Agricultural agencies in hill country need to move seedlings, fertiliser, fencing and harvested crops to terraces that no vehicle reaches. They will buy, through a framework tender, a heavy-lift agricultural multirotor drone that carries its load on a sling. About 500 a year are wanted.

A crew of two drives to a field edge, unloads the drone, flies short shuttles all day and swaps batteries between flights. The load's own rope and swivel hang from a closed link. The pilot must be able to drop a full load in flight, and the ground crew must be able to free it by hand when the power is off. The pilot needs to know the force on the sling.

The drone works in dust, fertiliser residue and light rain, and lands on rough grass. It must sense obstacles all round, and the ground below. The sling must come off without tools, because the agencies also own spraying modules. These need three sealed connectors (power, data, pump control) at a front leg, with 30 W each.

| Need | Target or limit |
|---|---|
| Load on the sling | 180 kg |
| Mass ready to fly, without load | 160 kg at most |
| Space over the turning rotors | 4.5 x 4.5 m at most |
| Stowed on the truck | 1.8 x 1.8 m at most |
| Hover with full load, a fifth of the charge left | 4 min at least |
| Nominal supply, to suit existing chargers | 67 V |
| Heaviest item lifted at a battery change | 20 kg |
| Swing of the load, fore-and-aft or sideways | 35 degrees each way |
| Hand release of a full load without power | 120 N pull at most |
| One motor or its electronics fails | controlled landing; the load may be dropped |

# The design

**What has to be lifted**

I budget 118 kg for the empty aircraft, but adding up pieces and leads points to about 140 kg. I size for the heavier figure: 140 + 180 = 320 kg in hover.

**1. Eight rotors in four coaxial pairs.** Four single rotors would fit the space, but losing one loses the aircraft. Eight separate 1,778 mm discs need a circle of 1,778 / (2 sin 22.5°) = 2.32 m radius, so 6.4 m overall against the 4.5 m allowed. Stacked in pairs, with axes 2,200 mm apart across and 2,000 mm fore and aft, they cover 3.98 x 3.78 m. Neighbouring discs clear by 222 mm.

**2. Large, slow propellers on direct-drive motors.** The four disc areas total 9.9 m². Hover at 3,140 N needs 3,140 x √(3,140 / (2 x 1.2 x 9.9)) = 36 kW ideally, and about 51.5 kW from the batteries at 70% overall.
- I estimate 515 kgf at 1,900 rpm, with 61 N m on the upper rotors. Hover then takes 61 x 320/515 = 38 N m. The motor gives 40 N m rated and 70 N m peak.
- At 40 N m the 128 x 52 mm stator works at 40 / (2π x 0.064² x 0.052) = 30 kPa of air-gap shear.
- Two 6004 bearings carry each rotor. A shaft head and a circlip hold it both ways, since the lower motor hangs upside down.
- If one motor stops, its partner would give, even at peak torque, only about 64.4 x 70/61 = 74 kgf, but a loaded corner needs 80. The load must go; then 35 kgf is enough.

**3. Two batteries, not one.** A single pack would weigh 32 kg, over the lifting limit. Two 18-cell packs of 38 Ah weigh 16 kg each and slide in from above. Hover draws 51.5 kW / 67 V = 770 A, or 385 A from each pack rated 500 A. Each speed controller has its own 180 A fuse.

**Arms that must stow**

**4. Arms fold sideways, by hand.** Detachable arms would mean parting four heavy supply leads per arm at every move. Arms folding down would strike the ground: the rotor is 828 mm from the fold, which stands only 660 to 710 mm up. So the front arms swing back and the rear ones forward, by 126 and 123 degrees. The pins are canted 4.5 degrees so that the folded arms lie side by side. A disc spring gives 12 N m of friction against the 7 N m from the canted arm's weight.

**5. Carbon tube, 60 x 3 mm.** Full thrust is 515 x 9.81 / 4 = 1,263 N per arm. The worst section is the rear stub where it leaves its root: 1,263 N x 1.09 m / 7,290 mm³ = 189 MPa. The tube supplier must guarantee this with margin. Sockets are bonded, and two blind rivets clock each one and back up the glue.

**6. A wedge latch takes the play out of the fold.** Thrust puts 1.05 kN m on the joint. If the stop faces took none of it, the two bronze bushes, 48 mm apart between centres, would see 22 kN on 16 x 18 mm, or 76 MPa. A swinging jaw with 15 degree flanks draws a lug of each half together with an estimated 2.5 kN. At the rims' radius of 40 mm that resists only about 2.5 kN x 0.04 m = 0.1 kN m of the 0.65 kN m of hover, so the stop faces can part at the bottom and load the bushes. The latch needs a much stronger draw, or lugs near the rims' lower edge; which one must be worked out before release. An eccentric sleeve sets the draw. A spring plunger locks the lever, and a switch on each arm stops the aircraft from arming with a latch open.

**7. Extruded frame, forged corners.** Two 40 x 120 mm side beams carry the harness in their middle cell. Cross beams join them. An arm's lift pulls about 1,263 N x 0.955 m / 0.1 m = 12 kN on an M10 screw with 25 mm of thread in the cross beam. The forged corner blocks set each arm's sweep and rise.

**A load that swings and must let go**

**8. A cross joint under a three-axis force sensor.** It swings 40 degrees fore and aft and 45 sideways, onto flat stops. At 45 degrees the rope's line would run into a straight skid. The skids are therefore arched in the middle, and the line clears the tube by 23 mm. Four ball-lock pins and one plug free the whole sling.

**9. A load beam latched by a half shaft.** Held directly, the beam would load a servo with 1,770 N x 28 mm = 50 N m. Instead its tail rests on a sear whose axis the load passes through. Turning the sear takes 1.2 N m greased and 3.4 N m dry; the servo gives 3 N m rated and 5 N m peak, and turns 95 degrees in 1.6 s. The beam then falls open by 44 degrees and sheds the link. A lanyard on a 26 mm lever turns the sear without power.

**Leads, heat and weather**

**10. Controllers sit at the arm tips.** Phase leads stay short and rotor air passes both sides of the cases. Supply and data leads run inside the tubes and cross each fold with slack. If the data bus falls silent, each controller follows its own throttle line. Two interface boards back each other up on the 12 V supply. Covers and controllers close on foam squeezed by 30%.

**Bought:** motor kits, bearings, blades, carbon tubes, batteries and sockets, radars, camera, flight controller, force sensor, servo, lamps.

**Making, at 500 aircraft a year**
- Fold joints, arm roots, corner blocks, leg sockets, jaws and hook: forged, with stock on the faces that are machined; mostly 3 degrees of draft in aluminium, 5 in steel.
- Beams and motor mounts: extruded, so the section does most of the work before milling.
- Controller cases and backs, 4,000 of each: die-cast, with drafted bosses and cored holes.
- Shells, T joints, cable bands and arm clips: moulded, with openings that shut off between core and cavity where they can, and slides elsewhere.
- Decks, tray, hangers and brackets: laser-cut, some bent.
- Shafts, pins and motor bases: turned. Blade hubs and latch levers: milled.

**Assembly and service**
1. Bolt up beams and corner blocks, then skids.
2. Fit decks with bus bars, fuses and boards; then belly pan, crossbars and battery tray.
3. Bond and rivet the arms; fit the motors.
4. Pin the arms, set each latch's draw, pull the leads through and fit the controllers.
5. Hang the sling; fit sensors and shells, propellers, then batteries.

A motor comes off with four side screws once its phase leads and their gland plate are undone at its controller.

**Check against the brief**

| Need | Verdict |
|---|---|
| 180 kg | To be tested. Hover needs 38 of 40 N m, a thin continuous margin; if the motors overheat, their stators must grow |
| 160 kg empty | Met: 118 kg budgeted, about 140 kg by adding up; to be weighed |
| 4.5 x 4.5 m | Met: 3.98 x 3.78 m |
| 1.8 x 1.8 m stowed | Met: about 1.6 x 1.4 m |
| 4 min hover | To be tested: 0.8 x 76 Ah / 770 A = 4.7 min in air of 1.2 kg/m³. Thinner hill air shortens it, so the buyer must name the highest terrace |
| 67 V | Met: 66.6 V nominal |
| 20 kg lift | Met: 16 kg |
| Unloading by two | Open: 140 - 32 = 108 kg without batteries, or 54 kg each, is too much to lift by hand. A ramp with wheels, or a hoist, must be added and agreed with the buyer; neither is in the model yet |
| 35 degree swing | Met: 40 and 45 degrees |
| 120 N hand release | Missed when dry, to be tested greased: (1.2 + 0.4) N m / 26 mm = 62 N with a square pull, and an estimated 90 N with the lanyard's angle and friction. A dry sear needs at least (3.4 + 0.4) N m / 26 mm = 146 N and misses. The lever must grow to about 55 mm and swing beside the yoke that holds the sear, whose top is in its way: 3.8 N m / 55 mm x 90/62 = 100 N dry, to be tested, at the price of a wider release housing and a longer pull |
| Drop in flight | To be tested greased. At full thrust the load pulls 515/320 = 1.61 times its weight, and a dry sear takes 3.4 x 1.61 = 5.5 N m, over the servo's peak: it misses, and needs a stronger servo |
| One motor out | To be tested; a full load must be dropped |
| Sling off without tools, force known | Met: four pins and one plug; three-axis sensor |
| Spraying module | To be tested. Three plugs at one front leg, each fused at 1 A, give 30 W each; but with both lamps on and one board making all the 12 V, a low battery must supply (90 + 150 + 39) W / 56 V = 5 A, all that the board's feed allows. The feed must grow, or a lamp must go off |
| Obstacle and ground sensing | All-round, front, rear and terrain radars; to be tested |
| Dust, fertiliser residue and light rain | To be tested, above all on the vented motors |
| Rough grass | To be tested once the feet have moved |

Trade-offs, with what must still change:
- The front arms must fold first and open last, or the aircraft tips onto its nose. The front feet must move forward and the rear feet back until it stands in any order, with or without batteries; how far has to be worked out from the weighed centre of mass, and longer skids add mass.
- If one pack fails under full load, the other holds hover current for only about 10 s, so the load must go. The flight controller starts the drop itself and at once, and likewise when a motor stops: on low packs hover takes 51.5 kW / 56 V = 920 A, more than the 900 A that one pack gives for 10 s. Whether the pack lasts the 1.6 s that the sear takes has to be tested.
- The sear must stay greased.

**Nose-over, stiff lanyard, lost pack**

The model that follows still has the short stance, the 26 mm lever, the 5 N m servo and the 2.5 kN latch. The feet, the lever, the servo and the latch hold up release of the drawings, and the test of the automatic drop holds up the first flight with a load.

design.py (build123d, millimetres) builds the pieces and their assembly, and ends with product, the parts list, where each made piece names the folder of its shop programs. Its other words: bodies: what moves as one, the first standing still; joins: how the copies of a body hold; joints: a tree, each at 0 in the pose drawn; stops: copies that meet at the end of a range; cables: drawn only; order: each copy with the way it comes from, and how far; show: about six seconds of the product at work; carries: the load of its use; yearly: how many are made in a year; spec: the ratings, loads, sizes and flows of such a product; drives: what moves each axis; tools: tool points with their payload; balances: it walks, flies, swims or balances; harnesses: wires and cables with their ends, holds and runs, cut to length. Part 1 of 5:

FILE: design.py
"""Heavy-lift coaxial multirotor with four folding arms and a sling module. The nose points to -y."""
from contextlib import contextmanager
from functools import cache
from math import asin, atan2, cos, degrees, hypot, pi, radians, sin, sqrt, tan

from build123d import *


PITCH = {3: 0.5, 4: 0.7, 5: 0.8, 6: 1.0, 8: 1.25, 10: 1.5, 12: 1.75}
TAP_DRILL = {3: 2.5, 4: 3.3, 5: 4.2, 6: 5.0, 8: 6.8, 10: 8.5, 12: 10.3}
CLEAR = {3: 3.4, 4: 4.5, 5: 5.5, 6: 6.6, 8: 9, 10: 11}
CAP_HEAD = {3: (5.5, 2.5), 4: (7, 3), 5: (8.5, 4), 6: (10, 5), 8: (13, 6), 10: (16, 8)}  # ISO 4762: diameter, key
BUTTON_HEAD = {3: (5.7, 2), 4: (7.6, 2.5), 5: (9.5, 3), 6: (10.5, 4), 8: (14, 5)}  # ISO 7380
LOCK_NUT = {4: (7, 3.2, 5), 6: (10, 5.2, 7), 8: (13, 6.8, 9.2), 10: (16, 8.4, 11.4)}  # ISO 10511: across flats, hexagon, height
SHOULDER_HEAD = {8: (13, 5.5)}  # ISO 7379: diameter, height
CLINCH_NUT = {4: (5.4, 7.9, 2), 6: (8.7, 11, 4)}  # shank, body, height
CLINCH_POST = 4.2  # M3
CUT, KEEP = Mode.SUBTRACT, Mode.INTERSECT
BASE = (Align.CENTER, Align.CENTER, Align.MIN)
X, Y, Z = Vector(1, 0, 0), Vector(0, 1, 0), Vector(0, 0, 1)
BOTH = (1, -1)
LEAD_IN = 0.7
SCREW_LAND = 6  # an extruded wall is this thick where it is tapped M4
SHUT_OFF = 3  # draft of moulded walls in whose openings cavity and core meet
NOTCH, WIDE_NOTCH = 1.5, 2  # radii in the inside corners of mouldings and forgings
FORGE_DRAFT, STEEL_DRAFT, POCKET_DRAFT, STOCK = 3, 5, 7, 1.2  # of forgings; stock is left on the faces that are machined


def corners(a, b):
    return [(i * a, j * b) for i in BOTH for j in BOTH]


def ring_of(radius, count, start=0):
    return [(radius * cos(radians(start + 360 * k / count)), radius * sin(radians(start + 360 * k / count))) for k in range(count)]


def mirrored(half):
    """A closed outline from its right half."""
    return [*(p for p in half if p[0]), *((-u, *rest) for u, *rest in reversed(half) if u)]


FLOOR = 20  # heights are measured from a datum this far under the feet

# Rotor axes. Keys: -1 front, 1 rear.
FRONT, REAR = -1, 1
HANDS = {1: "right", -1: "left"}
ROTOR_X, ROTOR_Y, ROTOR_Z = 1100, 1000, 730
SWEEP, RISE = {FRONT: 32, REAR: 40}, {FRONT: 3.5, REAR: 0}
FOLD_TO_ROTOR = 828
ROOT_TO_FOLD = {FRONT: 192, REAR: 282}  # from the root block's face to the fold pin
CANT = 4.5  # of the fold pins, so that the folded arms lie side by side
FOLD, JAW_OPEN, LEVER_OPEN, BLADE_FOLD = 126, 40.6, 83.3, 91
AZIMUTH = {(FRONT, 1): -14, (FRONT, -1): 0, (REAR, 1): -8, (REAR, -1): 32}  # of the upper (1) and lower (-1) blades, from the arm toward its fold side

# Centre frame
BEAM_X, BEAM_Y, BEAM_Z = (145, 185), (-495, 350), (608, 728)
BEAM_MID, BEAM_WALL, BEAM_CHORD, BEAM_WEB = sum(BEAM_Z) / 2, 2, 4, 41
BOLT_ROWS = (BEAM_MID - 50, BEAM_MID + 50)
CROSS_Y, CROSS_WIDTH, PORT_D = {FRONT: -480, REAR: 335}, 30, 17
BLOCK_BOLTS = {FRONT: [(-372, BOLT_ROWS[0]), (-372, BOLT_ROWS[1])], REAR: [(200, BOLT_ROWS[0]), (165, BOLT_ROWS[1])]}  # beside those into the cross beam
BLOCK_PLATE = {FRONT: [(-494.9, 608), (-360, 608), (-360, 728), (-494.9, 728)], REAR: [(185, 608), (348, 608), (348, 728), (150, 728)]}
BLOCK_HEEL = [(185, 330), (200, 330), (200, 313, 10.5)]  # of the rear block
BLOCK_MOUND = {FRONT: ((-36.5, 46, -40, 40, 5), (-494.2, -386, 83.6)), REAR: ((-42, 42, -42.2, 42.2, 3), (164, 341, 89.6))}  # as forged: the arm's face; y, y and height on the plate
BLOCK_BASE, BLOCK_HALF, ROOT_BORE = {FRONT: 10, REAR: 15}, 41, {FRONT: 76, REAR: 90}
ARM_CABLE_SLOT = (-452, -388, 643, 683)
DUCT_SLOTS = [(-350, -270, 668, 704), (140, 220, 668, 704)]
ROOT_FLANGE, ROOT_COLLAR, ROOT_PILOT = (80, 84, 14), 52, 4
FRONT_FLANGE, ROOT_BLEND, ROOT_WELL = (96, 15), [(35.3, 33), (39, 21), (62, 11)], 14  # width and corner; the blend from collar to flange, (radius, x); the screws' wells
ROOT_BOLTS, ROOT_SEAT = corners(30, 32), {FRONT: 9, REAR: ROOT_FLANGE[2]}
STUB_DEPTH = {FRONT: 24, REAR: ROOT_COLLAR}  # of the stub tube in the root block
DECK, DECK_TOP = 2, BEAM_Z[1] + 2
DECK_Y = {FRONT: (-495, -238), REAR: (108, 425)}
DECK_WINDOW = (64, 141, -424, -298)
DECK_SCREWS = {FRONT: [(165, -480), (165, -252)], REAR: [(165, 122), (165, 295)]}
WELLS = {FRONT: [(165, -400), (155, -305)], REAR: [(160, 180), (155, 322)]}
PAN_PATH, PAN_THICK = [(-493, 607.25), (-365, 607.25), (-239, 660), (-239, 726)], 1.5
PAN_SCREWS, PAN_HOLE = [(165, -455), (165, -395)], (118, -392)
TAIL_HOLE, GROMMET = (112, 288), (16, 20, 23)  # bore, neck, rim
EDGE_TRIM, COVER_LIFT, COVER_SEAL = (1, 1.5), 1.4, 6  # trim: wall and lip; the covers' rims squeeze their foam gaskets by 30%

# Batteries and power
PACK_Y = {FRONT: -235, REAR: 105}  # the faces that carry the plugs
PACK_Z, PACK_SIZE, PACK_CASE, PACK_BAND, PACK_RIB = 503, (274, 165, 320), 261, 36, 27
TRAY_THICK, TRAY_Y, TRAY_TOP = 2, (-205, 80), 741
TRAY_PATH = [(-144, TRAY_TOP), (-144, PACK_Z - 1), (144, PACK_Z - 1), (144, TRAY_TOP)]
TRAY_BOLTS = [(-185, BOLT_ROWS[0]), (-100, BOLT_ROWS[1])]
SLIDER, SLIDER_Z, SLIDER_SCREWS, PLUNGER_Z = (12, 20), (515, 843), (535, 590, 734), 754
SLIDER_TAPER = (4, 5, 20)  # lead-in above the pack's upper band: off the face, off each flank, length
SOCKET_SIZE, SOCKET_V = (96, 38, 50), 24  # power deck: u across, v away from the pack
SOCKET_TOWER, CONTACT = (39, 8, 20), (9, 35, 2, 17)  # half width, half depth, height; from u, to u, half thickness, length
ARCH, ARCH_SEAL, SOCKET_NECK = [(47, 0), (44, 42, 7)], (4, 2.8, 5), 52  # the covers' arch over the socket's neck; its seal: free, squeezed, deep; v of the neck's end
BAR_THICK, BAR_DEEP, BAR_TAIL = 5, 40, (22, 63, 26)  # tail: u, v of its bolt, width
BARS = {1: (98, 30), -1: (146, 12)}  # plus and minus: v of the head, underside
FUSE_SPAN, FUSE_BODY, FUSE_TAG = 41.8, (17.7, 26), (56, 12.7, 0.8)  # BS 88-4, LET: between its slots, body, tags
BAR_NUT, BAR_FEET = {1: 9, -1: 37}, {1: [(0, 0)], -1: [(-16, 0), (16, 0)]}  # u of the bars' threads
LUG_U, LUG_V = {1: BAR_NUT[1] + FUSE_SPAN, -1: BAR_NUT[-1]}, 11  # the arms' leads
HUB_BOARD, HUB_HOLES, HUB_Y, HUB_LIFT = (160, 58), corners(75, 24), {end: CROSS_Y[end] - 24 * end for end in BOTH}, 6
HUB_PORTS = {f"J{k + 1}": port for k, port in enumerate([  # kind, x, y
    ("tap", 5, -22), ("pack", -12, -22), *(("drive", x, -22) for x in (-63, -52, 52, 63)), *(("link", 33 * k, -22) for k in BOTH), *(("lamp", 63 * k, -7) for k in BOTH),
    *(("module", 17 * k - 48, -7) for k in range(3)), *(("device", 15 * k + 3, -7) for k in range(4)), ("throttle", 58, 18), *(("latch", 73 * k, 2) for k in BOTH)])}
AVIONICS_Y, AVIONICS_SIZE, RADIO_Y, RADIO_SIZE = 378, (130, 62, 34), -425, (100, 60, 26)
AVIONICS_SCREWS = [(x, y + AVIONICS_Y) for x, y in corners(AVIONICS_SIZE[0] / 2 + 6, 20)]
BOARD = 1.6

# Landing gear
SKID_D, SKID_WALL, SKID_BEND, BAR_D, BAR_WALL = 35, 2, 100, 28, 2
LEG_TOP, LEG_LEAN, SPLAY = {FRONT: (205, -276, 578), REAR: (197, 276, 578)}, 14.7, {FRONT: 11, REAR: 16}  # the feet stand at y = -260 and 300, round the centre of mass while the arms fold
SKID_ARCH = {FRONT: (326, -94, 122), REAR: (324, 92, 122)}  # corners of the raised middle
LEG_SOCKET_D, LEG_SOCKET_HEAD, LEG_SOCKET_DEPTH, LEG_SOCKET_WIDTH, LEG_BOLT = 50, 60, 58, 46, -40
LEG_TONGUE, SPOT_FACE = (14, 8), 22  # thickness at the lower and the upper bolt
LEG_FACE, LEG_ROWS = {FRONT: BEAM_X[1], REAR: BEAM_X[1] + BLOCK_BASE[REAR]}, {FRONT: BOLT_ROWS, REAR: (BOLT_ROWS[0], 672)}  # on the side beam, and on the rear block
TEE_DOWN, LAMP_DOWN = {FRONT: 114, REAR: 354}, 287  # along the leg, from its top
TEE_LEG, TEE_BAR, TEE_WALL, TEE_FLANGE, TEE_GAP, BAR_START = 52, 122, 3.5, 3, 0.2, 24
TEE_EAR = (-120, -90, 0, 29)
LAMP_SIZE, SADDLE_WIDTH, SADDLE_EAR, SADDLE_GAP = (64, 26, 110), 16, 3, 0.5
BAND_WIDTH, BAND_WALL, BAND_X, BAND_DOWN, BANDS = 12, 2.5, (45, -70), 175, {"Bar band": (BAR_D, 5), "Leg band": (SKID_D, 4)}  # tube and cable
COLLAR_X, COLLAR_EAR, COLLAR_BACK, RADAR_PLATE_THICK = 104, 6, BAR_D / 2 + 2, 3
RADAR_PLATE = [(0, -44), (82, -44), (96, -29), (114, -29), (114, 29), (98, 29), (82, 43), (44, 43), (40, 60), (30, 72), (0, 72)]
REAR_RADAR, REAR_RADAR_SCREWS = (120, 32, 78), corners(26, 31)
PLUG_PLATE = [(-137, 38), (-130, 65), (-92, 56), (-84, 72), (-40, 66), (-30, 76), (40, 76), (40, -56), (-14, -56), (-28, -18), (-30, 10)]  # across and along the leg, from the T joint
PLUG_PATH, PLUG_GUARD = [(-140, -1), (26, -1), (26, -24)], [(-5, -90), (-12, -90), (-24, -50), (-24, 80), (-12, 104), (-5, 104)]  # its outboard edge is bent forward, as a guard: y and along
PLUGS, PLUG_LIFT, PLUG_LEAD = {"Power plug": (-66, 46, 180), "Signal plug": (-18, 2, 0), "Pump plug": (9, 0, 0)}, 26, -32  # across, along, turn
LEAD_CLIPS = [(-16, 62), (11, 60)]

# Sling
SLING_BEAM, SLING_BEAM_Y, SLING_Z, SLING_HALF = (30, 35, 2.5), 46, 418, 196
SLING_TOP = SLING_Z + SLING_BEAM[1]
SHOE_X, SHOE_LENGTH, SHOE_WALL, SHOE_FINS, SHOE_TOP, SHOE_BOLT = (158, 199), 124, 3, (162, 182.7, 195.3), 496, 172.3
HANGER_THICK, HANGER_BOLT, QUICK_PIN = 8, 50, (26, 474)
HANGER_BOLTS = [(HANGER_BOLT, BOLT_ROWS[0]), (-HANGER_BOLT, BOLT_ROWS[0]), (0, BOLT_ROWS[1])]
BRIDGE, BRIDGE_BOLTS = (72, 122, 8), corners(26, SLING_BEAM_Y)
SENSOR_D, SENSOR_HIGH, SENSOR_SCREWS = 56, 20, corners(11, 19)
PITCH_Z, ROLL_Z, SWING_PITCH, SWING_ROLL = 414, 390, 40, 45
LINK, LINK_WING, CLEVIS, CLEVIS_ROOM, SLING_PIN = 20, 16, 38, 13, 10
STEM_END, RELEASE_D, RELEASE_Z, RELEASE_WALL = 316, 98, (246, 343), 3
STEM_NECK, STEM_PIN, ELBOW_HOLE = 8, 5.98, 8.2
RELEASE_PADS = [(-29, 326), (-29, 258), (0, 289), (0, 279)]
RELEASE_COLLAR, CORD_SCREW = (26, 12), (-49.6, 289, 2.3)  # diameter and height; y, z and pilot hole
YOKE_TOP, YOKE_BOLT, YOKE_CHEEK, RELEASE_SCREW = RELEASE_Z[1] - RELEASE_WALL, 327, (5.3, 15), 27
YOKE_OUTLINE, YOKE_SLOT = [(37, 246, 2), (37, 272, 8), (22, 297, 8), (15, 310, 8), (15, YOKE_TOP)], 313
BOW_X, BOW_Z, BOW_TOP, BOW_SECTION, HOOK_THICK = 24, 208, 240.5, (8.4, 15), 10  # the bow's middle line: legs and lowest point
BOW_BEND, HOOK_TIP = 22, 6.2  # the bow's left half is the load beam
HOOK_PIVOT, HOOK_PIN, HOOK_EYE, HOOK_OPEN = (-28, 255), 8, 8.03, 44
HORN_PINS, HORN_GAP = [(28, 253), (28, 265)], 1.2  # the bow's right half is fixed; both tips stay as forged
HORN_SLOPE, HORN_LIFT = 40, 1.3  # the horn rises from its tip, whose underside is flush with the beam's
SEAR_Z, SEAR_D, SEAR_FLAT, SEAR_BITE = 300, 10, 1.4, 1.1  # a half shaft latches the beam's tail: its flat past the axis, the tail's end past the contact
SEAR_REACH = hypot(HOOK_PIVOT[0], SEAR_Z - HOOK_PIVOT[1])
SEAR_BEARING = degrees(atan2(SEAR_Z - HOOK_PIVOT[1], -HOOK_PIVOT[0]))
TAIL_BEARING, TAIL_LENGTH = SEAR_BEARING + degrees(asin(SEAR_D / 2 / SEAR_REACH)), sqrt(SEAR_REACH ** 2 - SEAR_D ** 2 / 4) + SEAR_BITE
SEAR_TURN = round(90 + TAIL_BEARING - SEAR_BEARING)
SEAR_BUSH, SEAR_SPIGOT = (12, 8), (8, 10, 2.5)  # outside and length; diameter, length and flat
SEAR_R, SEAR_END = SEAR_D / 2 - 0.015, YOKE_CHEEK[1] + 1.1 + SEAR_SPIGOT[1]
LEVER_SEAT, SEAR_FRONT, [LANYARD_EYE] = (8, 3, 3), -18.5, ring_of(26, 1, 218)  # the release lever's seat: diameter, thickness and flat; its shoulder; its eye
SEAR_NOSE, LEVER_WASHER = SEAR_FRONT - LEVER_SEAT[1] + 0.2, (3.2, 9, 0.8)  # ISO 7093
SEAR_PROFILE = [(0, SEAR_NOSE), (LEVER_SEAT[0] / 2 - 0.4, SEAR_NOSE), (LEVER_SEAT[0] / 2 - 0.05, SEAR_NOSE + 0.35), (LEVER_SEAT[0] / 2 - 0.05, SEAR_FRONT),
                (SEAR_R - 0.4, SEAR_FRONT), (SEAR_R, SEAR_FRONT + 0.4), (SEAR_R, YOKE_CHEEK[1] + 0.1), (7, YOKE_CHEEK[1] + 0.1), (7, SEAR_END - SEAR_SPIGOT[1]),
                (SEAR_SPIGOT[0] / 2 - 0.02, SEAR_END - SEAR_SPIGOT[1]), (SEAR_SPIGOT[0] / 2 - 0.02, SEAR_END - 0.5), (SEAR_SPIGOT[0] / 2 - 0.5, SEAR_END), (0, SEAR_END)]
LID_EAR, LID_SCREWS = (10, -30), [(12, -24), (-12, -24)]
SERVO_SCREWS, SERVO_HEAD, SERVO_Z, SERVO_HUB = [(15, 294), (0, 252)], (40, 22), (224, 318), (16, 14)
SERVO_FOOT, SERVO_FOOT_DEEP, SERVO_BOSS = [(36, 245), (36, 231, 5), (30, SERVO_Z[0], 4)], 12, (13, 6.5, 236)  # the motor's housing: half width and z; its boss: diameter, height, z
AMPLIFIER, AMPLIFIER_FOOT = (133, -125, -32, 467, 494), 120  # half width, y, y, z, z
LANYARD_HOLE = Vector(42.4, -20, 303), Vector(0.9, -0.42, 0), 3.4  # in the housing's wall: place, way, diameter
LANYARD = [LANYARD_HOLE[:2], ((55, -8, 276), (0, 1, -4)), ((52, -9, 250), (0, -1, 0)), ((50, -18, 276), (0, -1, 4)), ((36, -35, 296), (-1, -1, 0)), ((3, -51, 291), (-1, 0, 0))]  # a loop to pull, from the release lever to the cord screw: place, direction
RING_WIRE, RING_SIZE = 12, (72, 161)  # on the wire's middle

# Nose mask, hood and tail cover: rim (right half), depth, and facets through three points each
SHELL, DRAFT, BLEND, MASK_Y = 3, 1.5, 5, -495
MASK_FRONT = [(0, -620, 597), (50, -620, 597), (0, -590, 548)]
MASK_BELLY, MASK_CHIN = [(0, -560, 566), (50, -560, 566), (0, -505, 549)], [(0, -590, 548), (50, -590, 548), (0, -495, 526)]
MASK = [([(0, 561), (151, 561), (193, 596), (209, 703), (205, 720), (177, 755), (128, 777), (0, 777)], 125,
         [[(0, -620, 722), (50, -620, 722), (0, -495, 775)], [(78, -620, 722), (128, -495, 775), (186, -540, 721)], [(186, -540, 721), (172, -543, 603), (210, -495, 703)],
          MASK_FRONT, [(78, -620, 597), (168, -543, 584), (100, -574, 561)], [(168, -543, 584), (195, -495, 596), (152, -495, 561)]]),
        ([(0, 548), (124, 548), (133, 580), (0, 580)], 60, [MASK_BELLY]),
        ([(0, 524), (42, 524), (52, 534), (62, 585), (0, 585)], 118, [MASK_FRONT, MASK_CHIN])]
CHEEK_ARCS = {500: [(78, -620), (124, -587), (196, -490)], 790: [(78, -620), (150, -582), (242, -490)]}  # by height
RADAR_WINDOW, CAMERA_WINDOW = (98, 90, 667), (43, 40, 574)  # width, height, middle
CHIN_WINDOW, PORT_WINDOW = (0, -547, 60, 62, 552), (99, -528, 40, 17, 567)  # x, y, width, length, z
MASK_SCREWS, MASK_POST, BULKHEAD = [(160, 683), (104, 582)], 40, 2
BULKHEAD_SCREWS = corners(76, 34)  # about the cross beam's middle
BRACKET_THICK, BRACKET_PATH, BRACKET_Z = 2, [(-88, -498), (-58, -498), (-58, -574), (58, -574), (58, -498), (88, -498)], (576, 718)
FRONT_RADAR_SCREWS, CAMERA_SCREWS, TERRAIN_SCREWS = [(-38, 667), (38, 667)], [(-14, 585), (14, 585)], [(-22, 550), (22, 550)]
HOOD = [([(0, -494.5), (198, -494.5), (198, -430), (174, -281), (0, -281)], 46, [[(198, -495, 733), (177, -495, 754), (177, -400, 754)], [(177, -495, 754), (128, -495, 775), (128, -400, 775)]]),
        ([(0, -492), (140, -492), (140, -400), (105, -284), (0, -284)], 91, [[(128, -495, 776), (97, -495, 821), (97, -400, 821)], [(0, -492, 774), (50, -492, 774), (0, -477, 821)], [(0, -380, 821), (50, -380, 821), (0, -284, 792)]])]
TAIL = [([(0, 151), (184.5, 151), (184.5, 340), (110, 425), (0, 425)], 88,
         [[(184, 200, 772), (184, 300, 772), (125, 300, 818)], [(0, 425, 780), (50, 425, 780), (0, 370, 818)], [(184, 340, 772), (110, 425, 776), (85, 365, 818)]])]
TURRET, TURRET_Y, TURRET_SCREWS = (93, 823, 122), -437, ring_of(32, 3, 90)  # diameter, foot, height
STUB, STUB_AT = (38, 777, 64), (158, -455)
BULKHEAD_OUTLINE = [(41, 530), (48, 536), (51, 552), (121, 552), (125, 567), (144, 567), (190, 606), (205, 703), (201, 719), (194, 728)]
ROD, LAMP_LENS = (55, 152), (42, 90)  # rod antenna: from the root block, length
TIE_U, TIE_DROP, TIE_CHANNEL, TIE_BLOCK, BOOT_END = 14, 30, (24, 16), (29, 9, 40), 70  # each lug under a socket lies in a walled channel
ELBOW_X, RING_TOP, RING_DROP = 48, BOW_Z + (BOW_SECTION[0] + RING_WIRE) / 2 + 0.1, 45
STOW = {FRONT: -4, REAR: 11}  # of the folded blades from the tube
CLIP_LIFT = 4
TIP_BUSH = 70  # inside the arm tube's end

# Fold joint: x runs outward along the arm from the pin, y toward the side to which the arm folds
TUBE_D, TUBE_WALL, GLUE = 60, 3, 0.1
TUBE_BORE, SOCKET_D, SLEEVE_D = TUBE_D - 2 * TUBE_WALL, TUBE_D + 2 * GLUE, 67
RIVETS = {"root": (50, Z), "fork": (-85, Y), "tongue": (104, Z), "mount": (-232, Y)}  # station and way: two blind rivets clock each bonded socket and back up its glue
RIVET_D, RIVET_HOLE, RIVET_SEAT = 4.8, 4.9, 31.5  # the countersink begins at this radius
PIN_Y, PIN_D, PIN_PLAY, PIN_HEAD = 38, 16, 0.04, (21, 2.5)
FOLD_SPRING = (16.3, 31.5, 1.95)  # its 3.7 kN draw the cheeks onto the bushes: 12 N m of friction against the 7 N m that the cant gives
BUSH_D, BUSH_LENGTH, BUSH_FLANGE = 20, 18, (27, 1)
INNER_END, INNER_BACK, INNER_SOCKET, INNER_FRONT, PARTING = -124, -50, -46, 43, 58
OUTER_FLANGE, OUTER_SOCKET, OUTER_END = 82, 66, 143
CHEEK, FORK, TONGUE = 48, 34, 32.99  # half heights
PIN_SEAT_D, PIN_SEAT = 33, CHEEK - 1  # spot faces in the forged cheeks, for the disc spring and the washer: diameter, half height
FORK_BACK, FORK_FLOOR, FORK_REACH = -41, -14, 59
FORK_ROUND = 10.5  # inside corners take a 20 mm cutter
FORK_SIDE, FORK_BORE, FORK_THROAT, CABLE_BORE = -38, 56, 50, 42
CHEEK_PLAN = [(INNER_BACK - 2, FORK_SIDE - 3, 7), (INNER_FRONT + 2, FORK_SIDE - 3), (INNER_FRONT + 5, FORK_SIDE + 1), (INNER_FRONT + 5, 27, 7), (15, FORK_REACH + 2, 14), (INNER_BACK - 2, FORK_REACH + 2, 7)]  # as forged, on the parting
CHEEK_POCKETS = [[(-45, -22), (-45, 22), (-16, 29)], [(-39, -24), (-7, 24), (-4, -24)], [(2, -24), (0, 21), (15, 6), (15, -6), (38, -6), (38, -24)], [(-45, 27), (-45, 54), (-18, 54), (-18, 34)]]
CHEEK_POCKET_DEPTH, CHEEK_BEVEL = 7, 10
SIDE_PANEL, PANEL_DEPTH = [(-60, 33), (25, 33), (39, 20)], 0.6  # x and half height
SPINE_WIDTH, SPINE_HIGH, SPINE_BLEND = 10, 44, 8
RIM_BLANK = [(-40.5, 0), (-39.2, 23, 20), (-21, 42, 20), (29, 44, 4), (31.5, 0)]  # half the section that is forged round the rim
RIM_D, RIM_FLAT, BARREL_D = 80, FORK_SIDE, 32
TONGUE_PLAN = [(0, PIN_Y + BARREL_D / 2), (-9, PIN_Y - 13), (44, FORK_FLOOR + 2, 12), (PARTING, FORK_FLOOR + 2), (OUTER_FLANGE, 0), (OUTER_FLANGE, RIM_D / 2), (PARTING, PIN_Y + BARREL_D / 2, 12)]
TONGUE_BLANK = [(-61, 57.5, 19), (43, -15.5, 12), (86.2, -15.5, 5), (86.2, 41.5, 5), (59, 57.5, 14)]  # as forged, on the parting
LUG_WIDTH, LUG_HALF, LUG_TIP, LUG_WEDGE = 10, 7, -47, 15  # width at the root
JAW_PIVOT, JAW_POST, JAW_PIN, JAW_SEAT = (8, -54), (23, 43, 62), 8, 30  # post: from x, to x, half height
JAW_WIDTH, JAW_BORE, JAW_D, JAW_EAR, JAW_WINDOW = 29.8, 82.8, 98, 8, (-11, 19)
JAW_PAD, JAW_FLAT, JAW_KNEE = -53, RIM_FLAT - 0.8, (-34, -44, 50)  # the jaw's outer and inner face at the window, and the bend of its back
JAW_BLANK = [(32.3, -54, 3), (8, -68.6, 8), (-35.5, -46.5, 50), (-55.5, -23, 6), (-55.5, 31.5, 6), (-24, 45.5, 20), (-5.5, 52, 3), (-5.5, 37.5, 3), (-25, 30, 20), (-36.5, 13, 20), (-36.5, -15, 20), (-19, -35, 20), (4, -39, 10)]  # as forged, on the parting
JAW_EAR_BLANK = [(-6, 44, 3), (-6, 67, 8), (-23.2, 67, 8), (-42, 28, 3)]
JAW_PLATE, JAW_SCREWS = [(11, -20), (11, -8), (4, 4), (11, 16), (11, 28)], (-15.5, 23.5)  # half width and z; z
CATCH_D, CATCH_THROW, CATCH_RAMP = 12, 1, (5, 24, 2.5)  # an eccentric sleeve sets the draw; the lever's notch: degrees of dwell, degrees in all, rise
SAFETY, SAFETY_PIN, SAFETY_STROKE = (29, 57), (4, 6), 7  # the lever's spring plunger: y and z; its pin's diameter and length
SAFETY_SEAT, SAFETY_MOUTH = (SAFETY[0] + CATCH_THROW, SAFETY[1] - CATCH_THROW), 7  # the post's hole takes the pin at every draw: y and z; diameter
SWITCH_FACE, SWITCH_LENGTH, SWITCH_HOLE = INNER_FRONT - SAFETY_PIN[1] - 0.5, 20, (-14, -10, 4.5)
JAW_TAIL, JAW_STOP, LEVER_PIVOT, LEVER_HEEL = (27, -54), (27, 42), (-16, 57), (-29, 60)
LEVER_OUTLINE = [(*LEVER_HEEL, 1), (-20, 68, 8), (16, 69, 30), (50, 58, 30), (75, 40, 3), (70, 33, 3), (46, 48, 20), (26, 50, 6), (21, 44, 2), (10, 44), (-2, 48.6), (-22, 48.6, 6)]
SPRING_GAP, BUNDLE_D, CABLE_BUSH, PIN_THREAD = 0.8, 23, 10, 16

# Motor mount: x along the arm from the rotor axis
MOUNT_X, MOUNT_SIZE, MOUNT_WALL, TUBE_END = (-272, 40), (68, 92), 3, -197
MOUNT_WAIST = 20  # half height of the flanks between the saddles
MOUNT_SIDE = [(MOUNT_X[0], 44, 6), (-257, 44, 6), (-252, MOUNT_WAIST, 8.5), (-210, MOUNT_WAIST, 8.5), (-201, 26, 6), (-118, 26, 8.5), (-116, 44, 6), (-102, 44, 6), (-98, MOUNT_WAIST, 8.5),
              (-66, MOUNT_WAIST, 24), (-39, MOUNT_SIZE[1] / 2, 14), (MOUNT_X[1], MOUNT_SIZE[1] / 2, 14)]  # x and half height
MOUNT_WINDOW, MOUNT_BORE = (-195, -134, -21, 21, 10), 59
CLIP_X, CLIP_Y, CLIP_KNEE, CLIP_BORE, CLIP_BASE, CLIP_WEB = (-8, 12), 138.9, 58, 68.1, (33, 45.8, 3.5), 2.4
CLIP_FINGER, CLIP_MOUTH = [(8, 43), (22, 44.5, 5), (30, 39.5, 2)], [(10, 32.2), (21, 33.6), (31, 38.5)]  # outside and inside, from the bore's middle
CLIP_WASHER, CLIP_SLEEVE = (8.4, 16, 1.6), 13  # ISO 7089; the sleeves carry the motor screws' preload past the plastic
CLIP_RIB, CLIP_ARC, CLIP_SPOKES, CLIP_RUNGS, CLIP_DRAFT = 2.2, (52, 72), range(-100, 101, 20), range(-30, 31, 15), 0.7  # ribs: thickness, radii of the arcs, angles of the radial ones, heights of the straight ones

# Speed controller: x as on the mount, z outward from the back cover's inner face
ESC_X, ESC_HALF, ESC_Z, ESC_FLOOR, ESC_WALL = (-271, -116), 46, (1.4, 28), 20.5, 3
CAST_DRAFT, CORE_DRAFT = 1.5, 3  # of die castings
ESC_GROOVES, ESC_GROOVE = [x + 5 * k for x, count in ((-254.5, 4), (-205, 7)) for k in range(count)], (2.9, 2, 4)  # width at the top and at the root, depth
ESC_BOX, ESC_BOX_TOP, ESC_ROUND, ESC_POCKET = (-166, ESC_X[1], -33, 33), 38, 5, (-160, -124, -24, 24, 5.5)
ESC_HOLLOWS = [(-266, -258, -29, 29), (-236, -214, -27, 27), (-159, -132, 27, 40), (-159, -132, -40, -27)]  # cored into the roof where the board gives no heat
ESC_VAULTS, ESC_CORNERS = {12.5: (-156, -132.5, -30.5, 30.5), 9: (-163.6, -150, -29.2, 29.2)}, [(-121, k * 29.4) for k in BOTH]  # core the terminal box from below, by height, and in its corners
ESC_BACK, ESC_STANDOFF, ESC_NECK = 2, 5, 4  # the back cover; from the mount to its inner face
ESC_COVER, ESC_COVER_SCREWS = (-166, -119, -33, 33, 5), [(x - 144, y) for x, y in corners(17, 29.5)]
FOAM, ESC_FOOT, ESC_FOOT_HOLE, ESC_SEAL = 2, 8, 8.4, (-163, -121, -27, 27, 8.5)  # four feet and a recess leave the foam gaskets 1.4, a squeeze of 30%
ESC_SCREWS, ESC_EAR, CLAMP_STRIP = (-264, -109, 38), 6, (11, 85, 1.5)  # screws: inner x, outer x, y
ESC_BASE, ESC_FEET = (ESC_X[0], ESC_SCREWS[1] + 6, -ESC_HALF, ESC_HALF, 7), [(x, k * ESC_SCREWS[2]) for x in ESC_SCREWS[:2] for k in BOTH]
ESC_BOARD, ESC_BOARD_SCREWS = (-253, -121, 38), [(x, k * 33) for x in (-224, -165, -126) for k in BOTH]
ESC_PAD, ESC_BOSS = 0.5, 7  # the board is screwed to bosses as high as the squeezed pad
ESC_INPUT, ESC_OUTPUT, ESC_CAN = (-131, 10), -150, -166  # on the board
TERMINAL, TERMINAL_HOLE, TERMINAL_THREAD, PHASE_POST, SUPPLY_POST = 11, 7.2, 9, 4, 9  # M5 screw terminals: collar, hole, thread, heights
PHASE_Y, PHASE_Z, PHASE_HOLE = (-15, 0, 15), 28.2, 13  # a lead's ring lug passes its hole
LEAD_BUSH, GLAND_PLATE, GLAND_SCREW = (8.6, 11), (60, 17, 2), 25.5  # the bush's bore and nose

# Motor: z outward from the mount's face
MOTOR_D, LIP_D = 140, 149
BEARING, BEARING_Z = (20, 42, 12), (0, 64)  # 6004, sealed, C3: bore, outside, width
FOOT_DEPTH, FOOT_D, FOOT_HALF, FOOT_SCREW, FOOT_POCKET = 20, 84, 28.1, (23.5, -12), 24
COVER_D, COVER_THICK, COVER_SCREWS = 55.4, 1.5, ring_of(24.5, 3)
TOWER_D, BASE_RIM, BASE_VENTS = 50, 29, (24, 47, 65, 10.4)  # vents: count, radii, width
STATOR_D, STATOR_Z, STATOR_TEETH, MAGNET_COUNT, AIR_GAP = 128, (31, 83), 36, 42, 0.6  # 40 N m take 30 kPa of shear in the air gap, and 70 N m take 52
STATOR_HUB, COIL_END = (39, 73), 3  # the stator's seat on the tower; the flat-wire coils past the core
RING_BORE, RING_Z = 135, (30, 86.5)
CAP_Z, SKIRT_Z, HUB_D = (78, 87.5, 90, 97), 83.2, 88  # boss, ceiling, lip, hub
SHAFT_HEAD, CIRCLIP = (24, 3), (19, 1.2, 27)  # DIN 471, 20 mm
SHIM = 0.5  # chosen at assembly, to take up the bearings' end play
CIRCLIP_GROOVE = (-SHIM - CIRCLIP[1], 0.1 - SHIM)
TOWER_FLAT = 24  # keys the stator
SEAT_R, TOWER_TOP = BEARING[1] / 2 - 0.01, BEARING_Z[1] + BEARING[2]  # N7 seats, with retaining compound for when the base runs hot
BASE_PROFILE = [(SEAT_R + 0.5, -FOOT_DEPTH), (FOOT_D / 2 - 0.5, -FOOT_DEPTH), (FOOT_D / 2, 0.5 - FOOT_DEPTH), (FOOT_D / 2, 17), (MOTOR_D / 2 - 1, 24), (MOTOR_D / 2 - 1, BASE_RIM),
                (TOWER_D / 2 + 2, BASE_RIM), (TOWER_D / 2 + 2, STATOR_HUB[0]), (TOWER_D / 2, STATOR_HUB[0]), (TOWER_D / 2, TOWER_TOP - 1), (TOWER_D / 2 - 1, TOWER_TOP), (SEAT_R + 0.5, TOWER_TOP),
                (SEAT_R, TOWER_TOP - 0.5), (SEAT_R, BEARING_Z[1]), (SEAT_R - 2, BEARING_Z[1]), (SEAT_R - 2, BEARING[2]), (SEAT_R, BEARING[2]), (SEAT_R, -1), (SEAT_R + 0.2, -2), (SEAT_R + 0.2, 0.3 - FOOT_DEPTH)]
RING_PROFILE = [(RING_BORE / 2 + 0.5, RING_Z[0]), (MOTOR_D / 2 - 0.5, RING_Z[0]), (MOTOR_D / 2, RING_Z[0] + 0.5), (MOTOR_D / 2, RING_Z[1]), (RING_BORE / 2 + 0.5, RING_Z[1]), (RING_BORE / 2, RING_Z[1] - 0.5), (RING_BORE / 2, RING_Z[0] + 0.5)]
SKIRT_R, SHAFT_R = RING_BORE / 2 - 0.03, BEARING[0] / 2
JOURNAL_R, SLIDING_R = SHAFT_R + 0.005, SHAFT_R - 0.012  # k5 in the upper bearing; the lower one slides on, with retaining compound
SPACER_PROFILE = [(SHAFT_R + 0.15, BEARING[2]), (13, BEARING[2]), (13, 36), (SEAT_R - 2.5, 37), (SEAT_R - 2.5, 39), (13, 40), (13, BEARING_Z[1]), (SHAFT_R + 0.15, BEARING_Z[1])]
CAP_PROFILE = [(SHAFT_R, TOWER_TOP), (13, TOWER_TOP), (13, CAP_Z[0]), (24, CAP_Z[0]), (24, SKIRT_Z), (SKIRT_R - 0.5, SKIRT_Z), (SKIRT_R, SKIRT_Z + 0.5), (SKIRT_R, RING_Z[1]), (MOTOR_D / 2 + 1, RING_Z[1]), (LIP_D / 2, 88),
               (LIP_D / 2, CAP_Z[2]), (HUB_D / 2 + 2, CAP_Z[2] + 2), (HUB_D / 2 - 2, CAP_Z[3]), (SHAFT_R + 0.6, CAP_Z[3]), (SHAFT_R, CAP_Z[3] - 0.6)]
SHAFT_PROFILE = [(0, -5), (SHAFT_R - 0.8, -5), (SLIDING_R, -4.2), (SLIDING_R, CIRCLIP_GROOVE[0]), *((CIRCLIP[0] / 2, z) for z in CIRCLIP_GROOVE), (SLIDING_R, CIRCLIP_GROOVE[1]),
                 (SLIDING_R, BEARING_Z[1] - 1), (JOURNAL_R, BEARING_Z[1]), (JOURNAL_R, TOWER_TOP), (SHAFT_R + 0.025, TOWER_TOP + 1), (SHAFT_R + 0.025, CAP_Z[3]),
                 (SHAFT_HEAD[0] / 2, CAP_Z[3]), (SHAFT_HEAD[0] / 2, CAP_Z[3] + 2.5), (SHAFT_HEAD[0] / 2 - 0.5, CAP_Z[3] + SHAFT_HEAD[1]), (0, CAP_Z[3] + SHAFT_HEAD[1])]
PIN_R, PIN_LENGTH = (PIN_D - PIN_PLAY) / 2, 2 * PIN_SEAT + FOLD_SPRING[2]
PIN_PROFILE = [(0, -PIN_LENGTH), (PIN_R - 1, -PIN_LENGTH), (PIN_R, 1 - PIN_LENGTH), (PIN_R, 0), (PIN_HEAD[0] / 2, 0), (PIN_HEAD[0] / 2, 2), (PIN_HEAD[0] / 2 - 0.5, PIN_HEAD[1]), (0, PIN_HEAD[1])]

# Propeller
PROPELLER_D, BLADE_PIVOT, BLADE_PIN, BLADE_ROOT, SPACER = 1778, 40, 14, (40, 14), 1
HUB_PLATE, CLAMP_PLATE, CLAMP_WIDTH, HUB_POST, CLAMP_SCREWS = 10, 6, 44, 19.6, corners(11, 14.5)
BLADE_SPRING = (14.2, 28, 1)  # its 800 N set the blade's friction, whatever the bolt's torque
BLADE_GAP = BLADE_ROOT[1] + 2 * SPACER + BLADE_SPRING[2]
SLEEVE_SEAT, SLEEVE_BORE, BOLT_WELL = 1.5, 8.2, (15, 4.6)  # the sleeve's pilot in hub and clamp; the room for the bolt's head
SLEEVE_R, SLEEVE_LENGTH = BLADE_PIN / 2 - 0.015, BLADE_GAP + 2 * SLEEVE_SEAT
SLEEVE_PROFILE = [(SLEEVE_BORE / 2, 0), (SLEEVE_R - 0.3, 0), (SLEEVE_R, 0.3), (SLEEVE_R, SLEEVE_LENGTH - 0.3), (SLEEVE_R - 0.3, SLEEVE_LENGTH), (SLEEVE_BORE / 2, SLEEVE_LENGTH)]
TOP_RPM = 1900
BLADE_Z = CAP_Z[3] + HUB_PLATE + SPACER + BLADE_ROOT[1] / 2
BLADE_ROWS = [(40, 36, 12, 0), (90, 62, 13, 12), (150, 108, 14, 18), (220, 130, 14, 18), (330, 126, 12, 15), (450, 112, 10, 12.5), (570, 96, 8, 10.5), (690, 78, 6, 8.5), (790, 58, 4, 7.5), (PROPELLER_D / 2 - BLADE_PIVOT, 26, 2, 7)]  # from the pivot, chord, thickness, pitch


# ---------------------------------------------------------------- features that many pieces share

def on_x(x):
    """Sketch plane (y, z) at x."""
    return Plane.YZ.offset(x)


def on_y(y):
    """Sketch plane (x, z) at y; its normal is -y."""
    return Plane.XZ.offset(-y)


def on_z(z):
    return Plane.XY.offset(z)


def rect(u0, u1, v0, v1, r=0, mode=Mode.ADD):
    with Locations(((u0 + u1) / 2, (v0 + v1) / 2)):
        if r:
            RectangleRounded(abs(u1 - u0), abs(v1 - v0), r, mode=mode)
        else:
            Rectangle(abs(u1 - u0), abs(v1 - v0), mode=mode)


def discs(spots, d, mode=Mode.ADD):
    with Locations(*spots):
        Circle(d / 2, mode=mode)


def outline(points, r=0, mode=Mode.ADD):
    """A polygon whose corners have the radius r, or the one that a point gives as its third number."""
    if sum(a[0] * b[1] - a[1] * b[0] for a, b in zip(points, [*points[1:], points[0]])) < 0:
        points = points[::-1]
    face = Face(Wire.make_polygon([p[:2] for p in points]))
    for p in points:
        if radius := p[2] if len(p) > 2 else r:
            face = face.fillet_2d(radius, [face.vertices().sort_by_distance((*p[:2], 0))[0]])
    add(face, mode=mode)


def turned(profile, mode=Mode.ADD):
    """Revolves a closed (radius, z) profile about Z."""
    revolve(Plane.XZ * Face(Wire.make_polygon(profile)), Axis.Z, mode=mode)


def block(x0, x1, y0, y1, z0, z1, mode=Mode.ADD):
    with Locations(((x0 + x1) / 2, (y0 + y1) / 2, (z0 + z1) / 2)):
        Box(abs(x1 - x0), abs(y1 - y0), abs(z1 - z0), mode=mode)


def bosses(spots, way, d, length, mode=Mode.ADD):
    with Locations(*(Plane(tuple(p), z_dir=way) for p in spots)):
        Cylinder(d / 2, length, align=BASE, mode=mode)


def cones(spots, way, d0, d1, length, mode=Mode.ADD):
    with Locations(*(Plane(tuple(p), z_dir=way) for p in spots)):
        Cone(d0 / 2, d1 / 2, length, align=BASE, mode=mode)


def drill(spots, way, d, depth):
    bosses(spots, way, d, depth, CUT)


def seat(spots, way, d, depth):
    """A bore with a lead-in chamfer."""
    drill(spots, way, d, depth)
    cones(spots, way, d + 2 * LEAD_IN, d - 1, LEAD_IN + 0.5, CUT)


def tap(spots, way, size, depth, past=2):
    """Blind tapped holes: the core hole runs so many pitches past the thread."""
    drill(spots, way, size, depth)
    drill(spots, way, TAP_DRILL[size], depth + past * PITCH[size])


def drafted(plane, points, high, edge=0, both=False, draft=FORGE_DRAFT, mode=Mode.ADD):
    """A block that leaves a die: it narrows from its outline on that plane, and its top edge is rounded."""
    with BuildPart(mode=Mode.PRIVATE) as part:
        with BuildSketch():
            outline(points)
        extrude(amount=high, taper=draft)
        if edge:
            fillet(part.edges().group_by(Axis.Z)[-1], edge)
        if both:
            mirror(about=Plane.XY)
    add(plane * part.part, mode=mode)


def box_outline(u0, u1, v0, v1, r):
    return [(u0, v0, r), (u1, v0, r), (u1, v1, r), (u0, v1, r)]


def bevelled_outline(u0, u1, v0, v1, bevel):
    return [(u0 + bevel, v0), (u1 - bevel, v0), (u1, v0 + bevel), (u1, v1 - bevel), (u1 - bevel, v1), (u0 + bevel, v1), (u0, v1 - bevel), (u0, v0 + bevel)]


def drafted_end(at, out, pull=Z, draft=FORGE_DRAFT):
    """Ends a forging at a point of its parting, with draft toward both dies."""
    for k in BOTH:
        split(bisect_by=Plane(at, z_dir=out + pull * k * tan(radians(draft))), keep=Keep.BOTTOM)


def inside_corners(solid):
    """The edges at which a solid's faces meet in a notch."""
    sides, notches = {}, []
    for face in solid.faces():
        for edge in face.edges():
            sides.setdefault(edge, []).append(face)
    for edge, faces in sides.items():
        if len(faces) == 2:
            a, b = (face.normal_at(edge @ 0.5) for face in faces)
            if a.get_angle(b) > 25 and all(solid.is_inside(edge @ 0.5 + (a - b).normalized() * k / 20) for k in BOTH):
                notches.append(edge)
    return ShapeList(notches)


def rivet_sink(face):
    """The countersink's diameter by the hole's, in a face this far from the tube's axis."""
    return {RIVET_HOLE: round(RIVET_HOLE + 2 * (face - RIVET_SEAT), 1)}


def rivet_holes(socket):
    """Two countersunk holes, opposite each other, into a tube's socket."""
    x, across = RIVETS[socket]
    for out in (across, -across):
        drill([X * x], out, RIVET_HOLE, RIVET_SEAT)
        cones([X * x + out * RIVET_SEAT], out, RIVET_HOLE, RIVET_HOLE + 8, 4, CUT)


def strip(path, thickness):
    """The section of a bent sheet along its middle line; inner radius 1.5 x thickness."""
    with BuildSketch() as section:
        with BuildLine():
            FilletPolyline(*path, radius=2 * thickness)
        trace(line_width=thickness)
    return section.sketch


# ---------------------------------------------------------------- where the arms and legs lie

def tip_frame(side, end):
    """On the rotor axis, between the motors; x outward along the arm."""
    sweep, rise = radians(SWEEP[end]), radians(RISE[end])
    flat = Vector(side * cos(sweep), end * sin(sweep), 0)
    return Plane((side * ROTOR_X, end * ROTOR_Y, ROTOR_Z), x_dir=flat * cos(rise) + Z * sin(rise), z_dir=Z * cos(rise) - flat * sin(rise)).location


def root_frame(side, end):
    return tip_frame(side, end) * Pos(-FOLD_TO_ROTOR - ROOT_TO_FOLD[end], 0, 0)


def collar_frame(side, end):
    return root_frame(side, end) * (Location() if end == FRONT else Pos(ROOT_FLANGE[2], 0, 0) * Rot(0, 0, 180))


def fold_frame(side, end):
    """At the fold pin's station, canted; y points to the fold side, so z is up on two arms and down on the others."""
    return tip_frame(side, end) * Pos(-FOLD_TO_ROTOR, 0, 0) * Rot(side * CANT + 90 + 90 * side * end, 0, 0)


def socket_frame(socket, side, end):
    return {"root": collar_frame, "fork": fold_frame, "tongue": fold_frame, "mount": tip_frame}[socket](side, end)


def point(frame, *p):
    return (frame * Pos(*p)).position


def way(frame, v):
    return point(frame, *v) - frame.position


def leg_up(end):
    return Z.rotate(Axis.Y, -LEG_LEAN).rotate(Axis.X, end * SPLAY[end])


def leg_frame(side, end, down=0):
    """On a leg's axis: x outboard along the crossbar, z upward in the plane of leg and crossbar."""
    up = leg_up(end)
    x, y, z = Vector(LEG_TOP[end]) - up * down
    return Plane((side * x, y, z), x_dir=side * X, z_dir=(0, up.Y, up.Z)).location


def foot_corner(end):
    """Where a leg's axis meets that of the arch's slope, so that the bend between them stands on the floor."""
    up, corner = leg_up(end), Vector(LEG_TOP[end]) - leg_up(end) * 650
    for _ in range(30):
        slope = (Vector(SKID_ARCH[end]) - corner).normalized()
        centre, normal = corner + (up + slope) * SKID_BEND / up.cross(slope).length, up.cross(slope).normalized()
        corner -= up * (centre.Z - SKID_BEND * hypot(normal.X, normal.Y) - SKID_D / 2 - FLOOR)
    return corner


def skid_corners(side):
    return [Vector(side * x, y, z) for x, y, z in (LEG_TOP[FRONT], foot_corner(FRONT), SKID_ARCH[FRONT], SKID_ARCH[REAR], foot_corner(REAR), LEG_TOP[REAR])]


ALONG_LEG = Rot(0, -LEG_LEAN, 0)  # turns a leg frame's z onto the tube


def socket_bolts(end):
    """(y, z) of a leg socket's bolts."""
    top, up = leg_frame(1, end).position, way(leg_frame(1, end), Z)
    return [(top.Y + (z - top.Z) * up.Y / up.Z, z) for z in LEG_ROWS[end]]

# ---------------------------------------------------------------- centre frame

def side_beam(side):
    """An extrusion whose middle cell is the duct for the body harness; all bolts pass through the outer cells."""
    x0, x1 = BEAM_X
    with BuildPart() as part:
        extrude(on_y(BEAM_Y[1]) * side_beam_section(), amount=BEAM_Y[1] - BEAM_Y[0])
        for end in BOTH:
            drill([(x1, *p) for p in (*BLOCK_BOLTS[end], *((CROSS_Y[end], z) for z in BOLT_ROWS))], -X, CLEAR[10], x1 - x0)
            drill([(*p, BEAM_Z[1]) for p in DECK_SCREWS[end] + WELLS[end]], -Z, 4, BEAM_CHORD)
        drill([(x1, *p) for p in TRAY_BOLTS + HANGER_BOLTS + socket_bolts(FRONT)], -X, CLEAR[8], x1 - x0)
        drill([(*p, BEAM_Z[0]) for p in PAN_SCREWS], Z, 4, BEAM_CHORD)
        with BuildSketch(on_x(x0)):
            rect(*ARM_CABLE_SLOT, 15)
        extrude(amount=x1 - x0, mode=CUT)
        with BuildSketch(on_x(x0)):
            for slot in DUCT_SLOTS:
                rect(*slot, 15)
        extrude(amount=BEAM_WALL, mode=CUT)
        if side < 0:
            mirror(about=Plane.YZ, mode=Mode.REPLACE)
    return part.part


def side_beam_section(side=1):
    x0, x1 = BEAM_X[0] + BEAM_WALL, BEAM_X[1] - BEAM_WALL
    with BuildSketch() as section:
        rect(*BEAM_X, *BEAM_Z, 2)
        rect(x0, x1, BEAM_MID - BEAM_WEB, BEAM_MID + BEAM_WEB, 1, CUT)
        for k in BOTH:
            rect(BEAM_X[0] + BEAM_CHORD, BEAM_X[1] - BEAM_CHORD, BEAM_MID + k * (BEAM_WEB + BEAM_WALL), BEAM_MID + k * (BEAM_Z[1] - BEAM_MID - BEAM_CHORD), 0.4, CUT)
        if side < 0:
            mirror(about=Plane.YZ, mode=Mode.REPLACE)
    return section.sketch


def make_side_beam_right():
    return side_beam(1)


def make_side_beam_left():
    return side_beam(-1)


def cross_beam_section():
    half, high = CROSS_WIDTH / 2, BEAM_Z[1] - BEAM_MID
    ports = [(0, z - BEAM_MID) for z in BOLT_ROWS]
    with BuildSketch() as section:
        rect(-half, half, -high, high, 2)
        rect(MOUNT_WALL - half, half - MOUNT_WALL, BEAM_CHORD - high, high - BEAM_CHORD, 1, CUT)
        for _, z in ports:
            rect(1 - half, SCREW_LAND - half, z * 0.58, z * 0.78)
            rect(-PORT_D / 2, PORT_D / 2, z * 0.83, z * 1.19, 3)
        discs(ports, TAP_DRILL[10], CUT)
    return section.sketch


def make_cross_beam():
    with BuildPart() as part:
        extrude(Plane.YZ * cross_beam_section(), amount=BEAM_X[0], both=True)
        for k in BOTH:
            drill([(k * BEAM_X[0], 0, z - BEAM_MID) for z in BOLT_ROWS], -k * X, 10, 30)
        drill([(x, -CROSS_WIDTH / 2, z) for x, z in BULKHEAD_SCREWS], Y, 4, SCREW_LAND)
    return part.part


def block_forging(side, end):
    """Parted at its back: a plate, and a mound that rises to the arm's face."""
    root, (face, (y0, y1, high)), rear = root_frame(1, end), BLOCK_MOUND[end], end == REAR
    back, middle = BEAM_X[1] - STOCK, root.position.Z
    centre = sum(map(Vector, BLOCK_PLATE[end]), Vector()) / 4
    rim = [(y + rear * 3 * (1 if y > centre.X else -1), z + rear * 2.5 * (1 if z > centre.Y else -1), 6) for y, z in BLOCK_PLATE[end]]
    with BuildPart() as part:
        with BuildSketch(on_x(back if rear else BEAM_X[1] + BLOCK_BASE[end])):
            rect(y0, y1, middle - high / 2, middle + high / 2, face[4])
        with BuildSketch(Plane(point(root, STOCK, 0, 0), x_dir=way(root, Y), z_dir=way(root, X))):
            rect(*face)
        loft(ruled=True)
        drafted(on_x(back), rim, BLOCK_BASE[end] + STOCK * (1 + rear), 2 * rear)
        if side < 0:
            mirror(about=Plane.YZ, mode=Mode.REPLACE)
    return part.part


def root_block(side, end):
    """Between side beam and arm root; it gives the arm its sweep and rise. The front one keeps its forged flanks."""
    root = root_frame(1, end)
    axis, centre, face = way(root, X), root.position, BEAM_X[1] + BLOCK_BASE[end]
    far, near = (point(root, 4, k * end * ROOT_FLANGE[0] / 2, 0) for k in BOTH)
    foot = near.Y - (near.X - face) * axis.Y / axis.X
    with BuildPart() as part:
        if end == FRONT:
            add(block_forging(1, end))
            split(bisect_by=on_x(BEAM_X[1]))
            split(bisect_by=Plane(centre, z_dir=axis), keep=Keep.BOTTOM)
        else:
            with BuildSketch(on_z(round(centre.Z))):
                outline([(far.X, far.Y), (near.X, near.Y), (face, foot, FORK_ROUND), (face, foot - 8), (BEAM_X[1], foot - 8), *BLOCK_HEEL])
            extrude(amount=BLOCK_HALF, both=True)
            split(bisect_by=Plane(centre, z_dir=axis), keep=Keep.BOTTOM)
            with BuildSketch(on_x(BEAM_X[1])):
                outline(BLOCK_PLATE[end], 6)
            extrude(amount=BLOCK_BASE[end])
            with BuildSketch(on_x(BEAM_X[1])):
                rect(208, 262, ROTOR_Z - 6, ROTOR_Z + 32, 11)  # the cables leave over the beam
            extrude(amount=20, mode=CUT)
            drill([(BEAM_X[1], *p) for p in socket_bolts(end)], X, 8, BLOCK_BASE[end])
        seat([centre], -axis, SLEEVE_D + 0.1, 0.5 + (ROOT_PILOT if end == FRONT else ROOT_COLLAR))
        drill([centre], -axis, SOCKET_D, STUB_DEPTH[end])
        drill([centre], -axis, CABLE_BORE, ROOT_BORE[end])
        tap([point(root, 0, *p) for p in ROOT_BOLTS], -axis, 8, 19)
        drill([(BEAM_X[1], *p) for p in (*BLOCK_BOLTS[end], *((CROSS_Y[end], z) for z in BOLT_ROWS))], X, CLEAR[10], BLOCK_BASE[end])
        if side < 0:
            mirror(about=Plane.YZ, mode=Mode.REPLACE)
    return part.part


def make_front_block_right():
    return root_block(1, FRONT)


def make_front_block_left():
    return root_block(-1, FRONT)


def make_rear_block_right():
    return root_block(1, REAR)


def make_rear_block_left():
    return root_block(-1, REAR)


def root_forging(end):
    """Parted behind the flange; the collar's hollow is sunk from its mouth."""
    (width, high, thick), top, front = ROOT_FLANGE, ROOT_FLANGE[2] + ROOT_COLLAR + STOCK, end == FRONT
    (width, corner), r = FRONT_FLANGE if front else (width, 8), SLEEVE_D / 2 + (0 if front else STOCK)
    rim = box_outline(-width / 2 - 2, width / 2 + 2, -high / 2 - 2, high / 2 + 2, corner + 2)
    with BuildPart() as part:
        if front:
            with BuildSketch():
                with BuildLine():
                    blend = Spline(*((x, y) for y, x in ROOT_BLEND), tangents=[(-1, tan(radians(FORGE_DRAFT))), (-0.1, 1)])
                    Polyline(blend @ 1, (-STOCK, ROOT_BLEND[-1][0]), (-STOCK, 0), (top, 0), (top, r), blend @ 0)
                make_face()
            revolve(axis=Axis.X)
            drafted(on_x(-STOCK), rim, top + STOCK, mode=KEEP)
        else:
            drafted(on_x(-STOCK), rim, thick + 2 * STOCK, 2)
            cones([(top, 0, 0)], -X, 2 * r, 2 * r + 6, ROOT_COLLAR)
            fillet(part.edges().filter_by(GeomType.CIRCLE).sort_by(SortBy.RADIUS)[-1], 2)
        cones([(-STOCK, 0, 0)], -X, SLEEVE_D + 4, SLEEVE_D + 2 * STOCK, ROOT_PILOT)
        cones([(top, 0, 0)], -X, TUBE_BORE + 1, TUBE_BORE - 9, ROOT_COLLAR, CUT)
        fillet(inside_corners(part.part), WIDE_NOTCH)
        if front:
            cones([(ROOT_SEAT[end] + STOCK, *p) for p in ROOT_BOLTS], X, ROOT_WELL + 1, ROOT_WELL + 2.6, 18, CUT)
    return part.part


def arm_root(end):
    """On the front arms the collar faces outward and flows into the flange; on the rear ones it is seated in the block."""
    width, high, thick = ROOT_FLANGE
    with BuildPart() as part:
        with BuildSketch(Plane.YZ):
            RectangleRounded(*((FRONT_FLANGE[0], high, FRONT_FLANGE[1]) if end == FRONT else (width, high, 8)))
        if end == FRONT:
            extrude(amount=thick + ROOT_COLLAR)
            add(root_forging(end), mode=KEEP)
            drill([(ROOT_SEAT[end], *p) for p in ROOT_BOLTS], X, ROOT_WELL, STOCK)
            tap([(thick / 2, k * 17, -high / 2) for k in BOTH], Z, 4, 8)
        else:
            extrude(amount=thick)
            bosses([(thick, 0, 0)], X, SLEEVE_D, ROOT_COLLAR)
        bosses([(0, 0, 0)], -X, SLEEVE_D, ROOT_PILOT)
        for x, inward in ((-ROOT_PILOT, X), (thick + ROOT_COLLAR, -X)):
            seat([(x, 0, 0)], inward, SOCKET_D, ROOT_PILOT + thick + ROOT_COLLAR)
        drill([(0, *p) for p in ROOT_BOLTS], X, CLEAR[8], thick)
        rivet_holes("root")
    return part.part


def make_arm_root():
    return arm_root(FRONT)


def make_rear_arm_root():
    return arm_root(REAR)


def power_frame(end):
    """On the deck at a pack's face: x is u, y is v."""
    return Pos(0, PACK_Y[end], DECK_TOP) * Rot(0, 0, 90 - 90 * end)


def deck(end):
    y0, y1 = DECK_Y[end]
    spot = lambda u, v: tuple(point(power_frame(end), u, v, 0))[:2]
    with BuildPart() as part:
        with BuildSketch(on_z(BEAM_Z[1])):
            if end == FRONT:
                rect(-BEAM_X[1], BEAM_X[1], y0, y1, 4)
                outline(mirrored(HOOD[0][0]), BLEND)
                for k in BOTH:
                    rect(k * DECK_WINDOW[0], k * DECK_WINDOW[1], *DECK_WINDOW[2:], 12, CUT)
            else:
                outline(mirrored([(BEAM_X[1], y0), (BEAM_X[1], 340), (110, y1)]), 4)
                discs([(k * TAIL_HOLE[0], TAIL_HOLE[1]) for k in BOTH], GROMMET[1], CUT)
                discs(AVIONICS_SCREWS, CLINCH_NUT[4][0], CUT)
            discs([(k * x, y) for x, y in DECK_SCREWS[end] + WELLS[end] for k in BOTH], CLEAR[4], CUT)
            discs([spot(k * 40, SOCKET_V) for k in BOTH], CLEAR[5], CUT)
            rect(-TIE_BLOCK[0] - 1, TIE_BLOCK[0] + 1, spot(0, TIE_BLOCK[1] - 1)[1], spot(0, TIE_BLOCK[2] + 1)[1], 2, CUT)
            discs([spot(u, BARS[1][0] + v) for u, v in corners(LUG_U[1], LUG_V)], CLEAR[6], CUT)
            discs([spot(u, BARS[pole][0] + v) for pole in BOTH for u, v in BAR_FEET[pole]], CLEAR[4], CUT)
            discs([(x, y + HUB_Y[end]) for x, y in HUB_HOLES], CLINCH_POST, CUT)
        extrude(amount=DECK)
    return part.part


def make_front_deck():
    return deck(FRONT)


def make_rear_deck():
    return deck(REAR)


def make_belly_pan():
    with BuildPart() as part:
        extrude(Plane.YZ * strip(PAN_PATH, PAN_THICK), amount=BEAM_X[0] - 0.5, both=True)
        with BuildSketch(on_z(BEAM_Z[0])):
            rect(3 - BEAM_X[1], BEAM_X[1] - 3, PAN_PATH[0][0], PAN_PATH[1][0] - 14, 4)
        extrude(amount=-PAN_THICK)
        drill([(k * x, y, BEAM_Z[0]) for x, y in PAN_SCREWS + [(40, RADIO_Y)] for k in BOTH], -Z, CLEAR[4], PAN_THICK)
        drill([(k * PAN_HOLE[0], PAN_HOLE[1], BEAM_Z[0]) for k in BOTH], -Z, GROMMET[1], PAN_THICK)
    return part.part
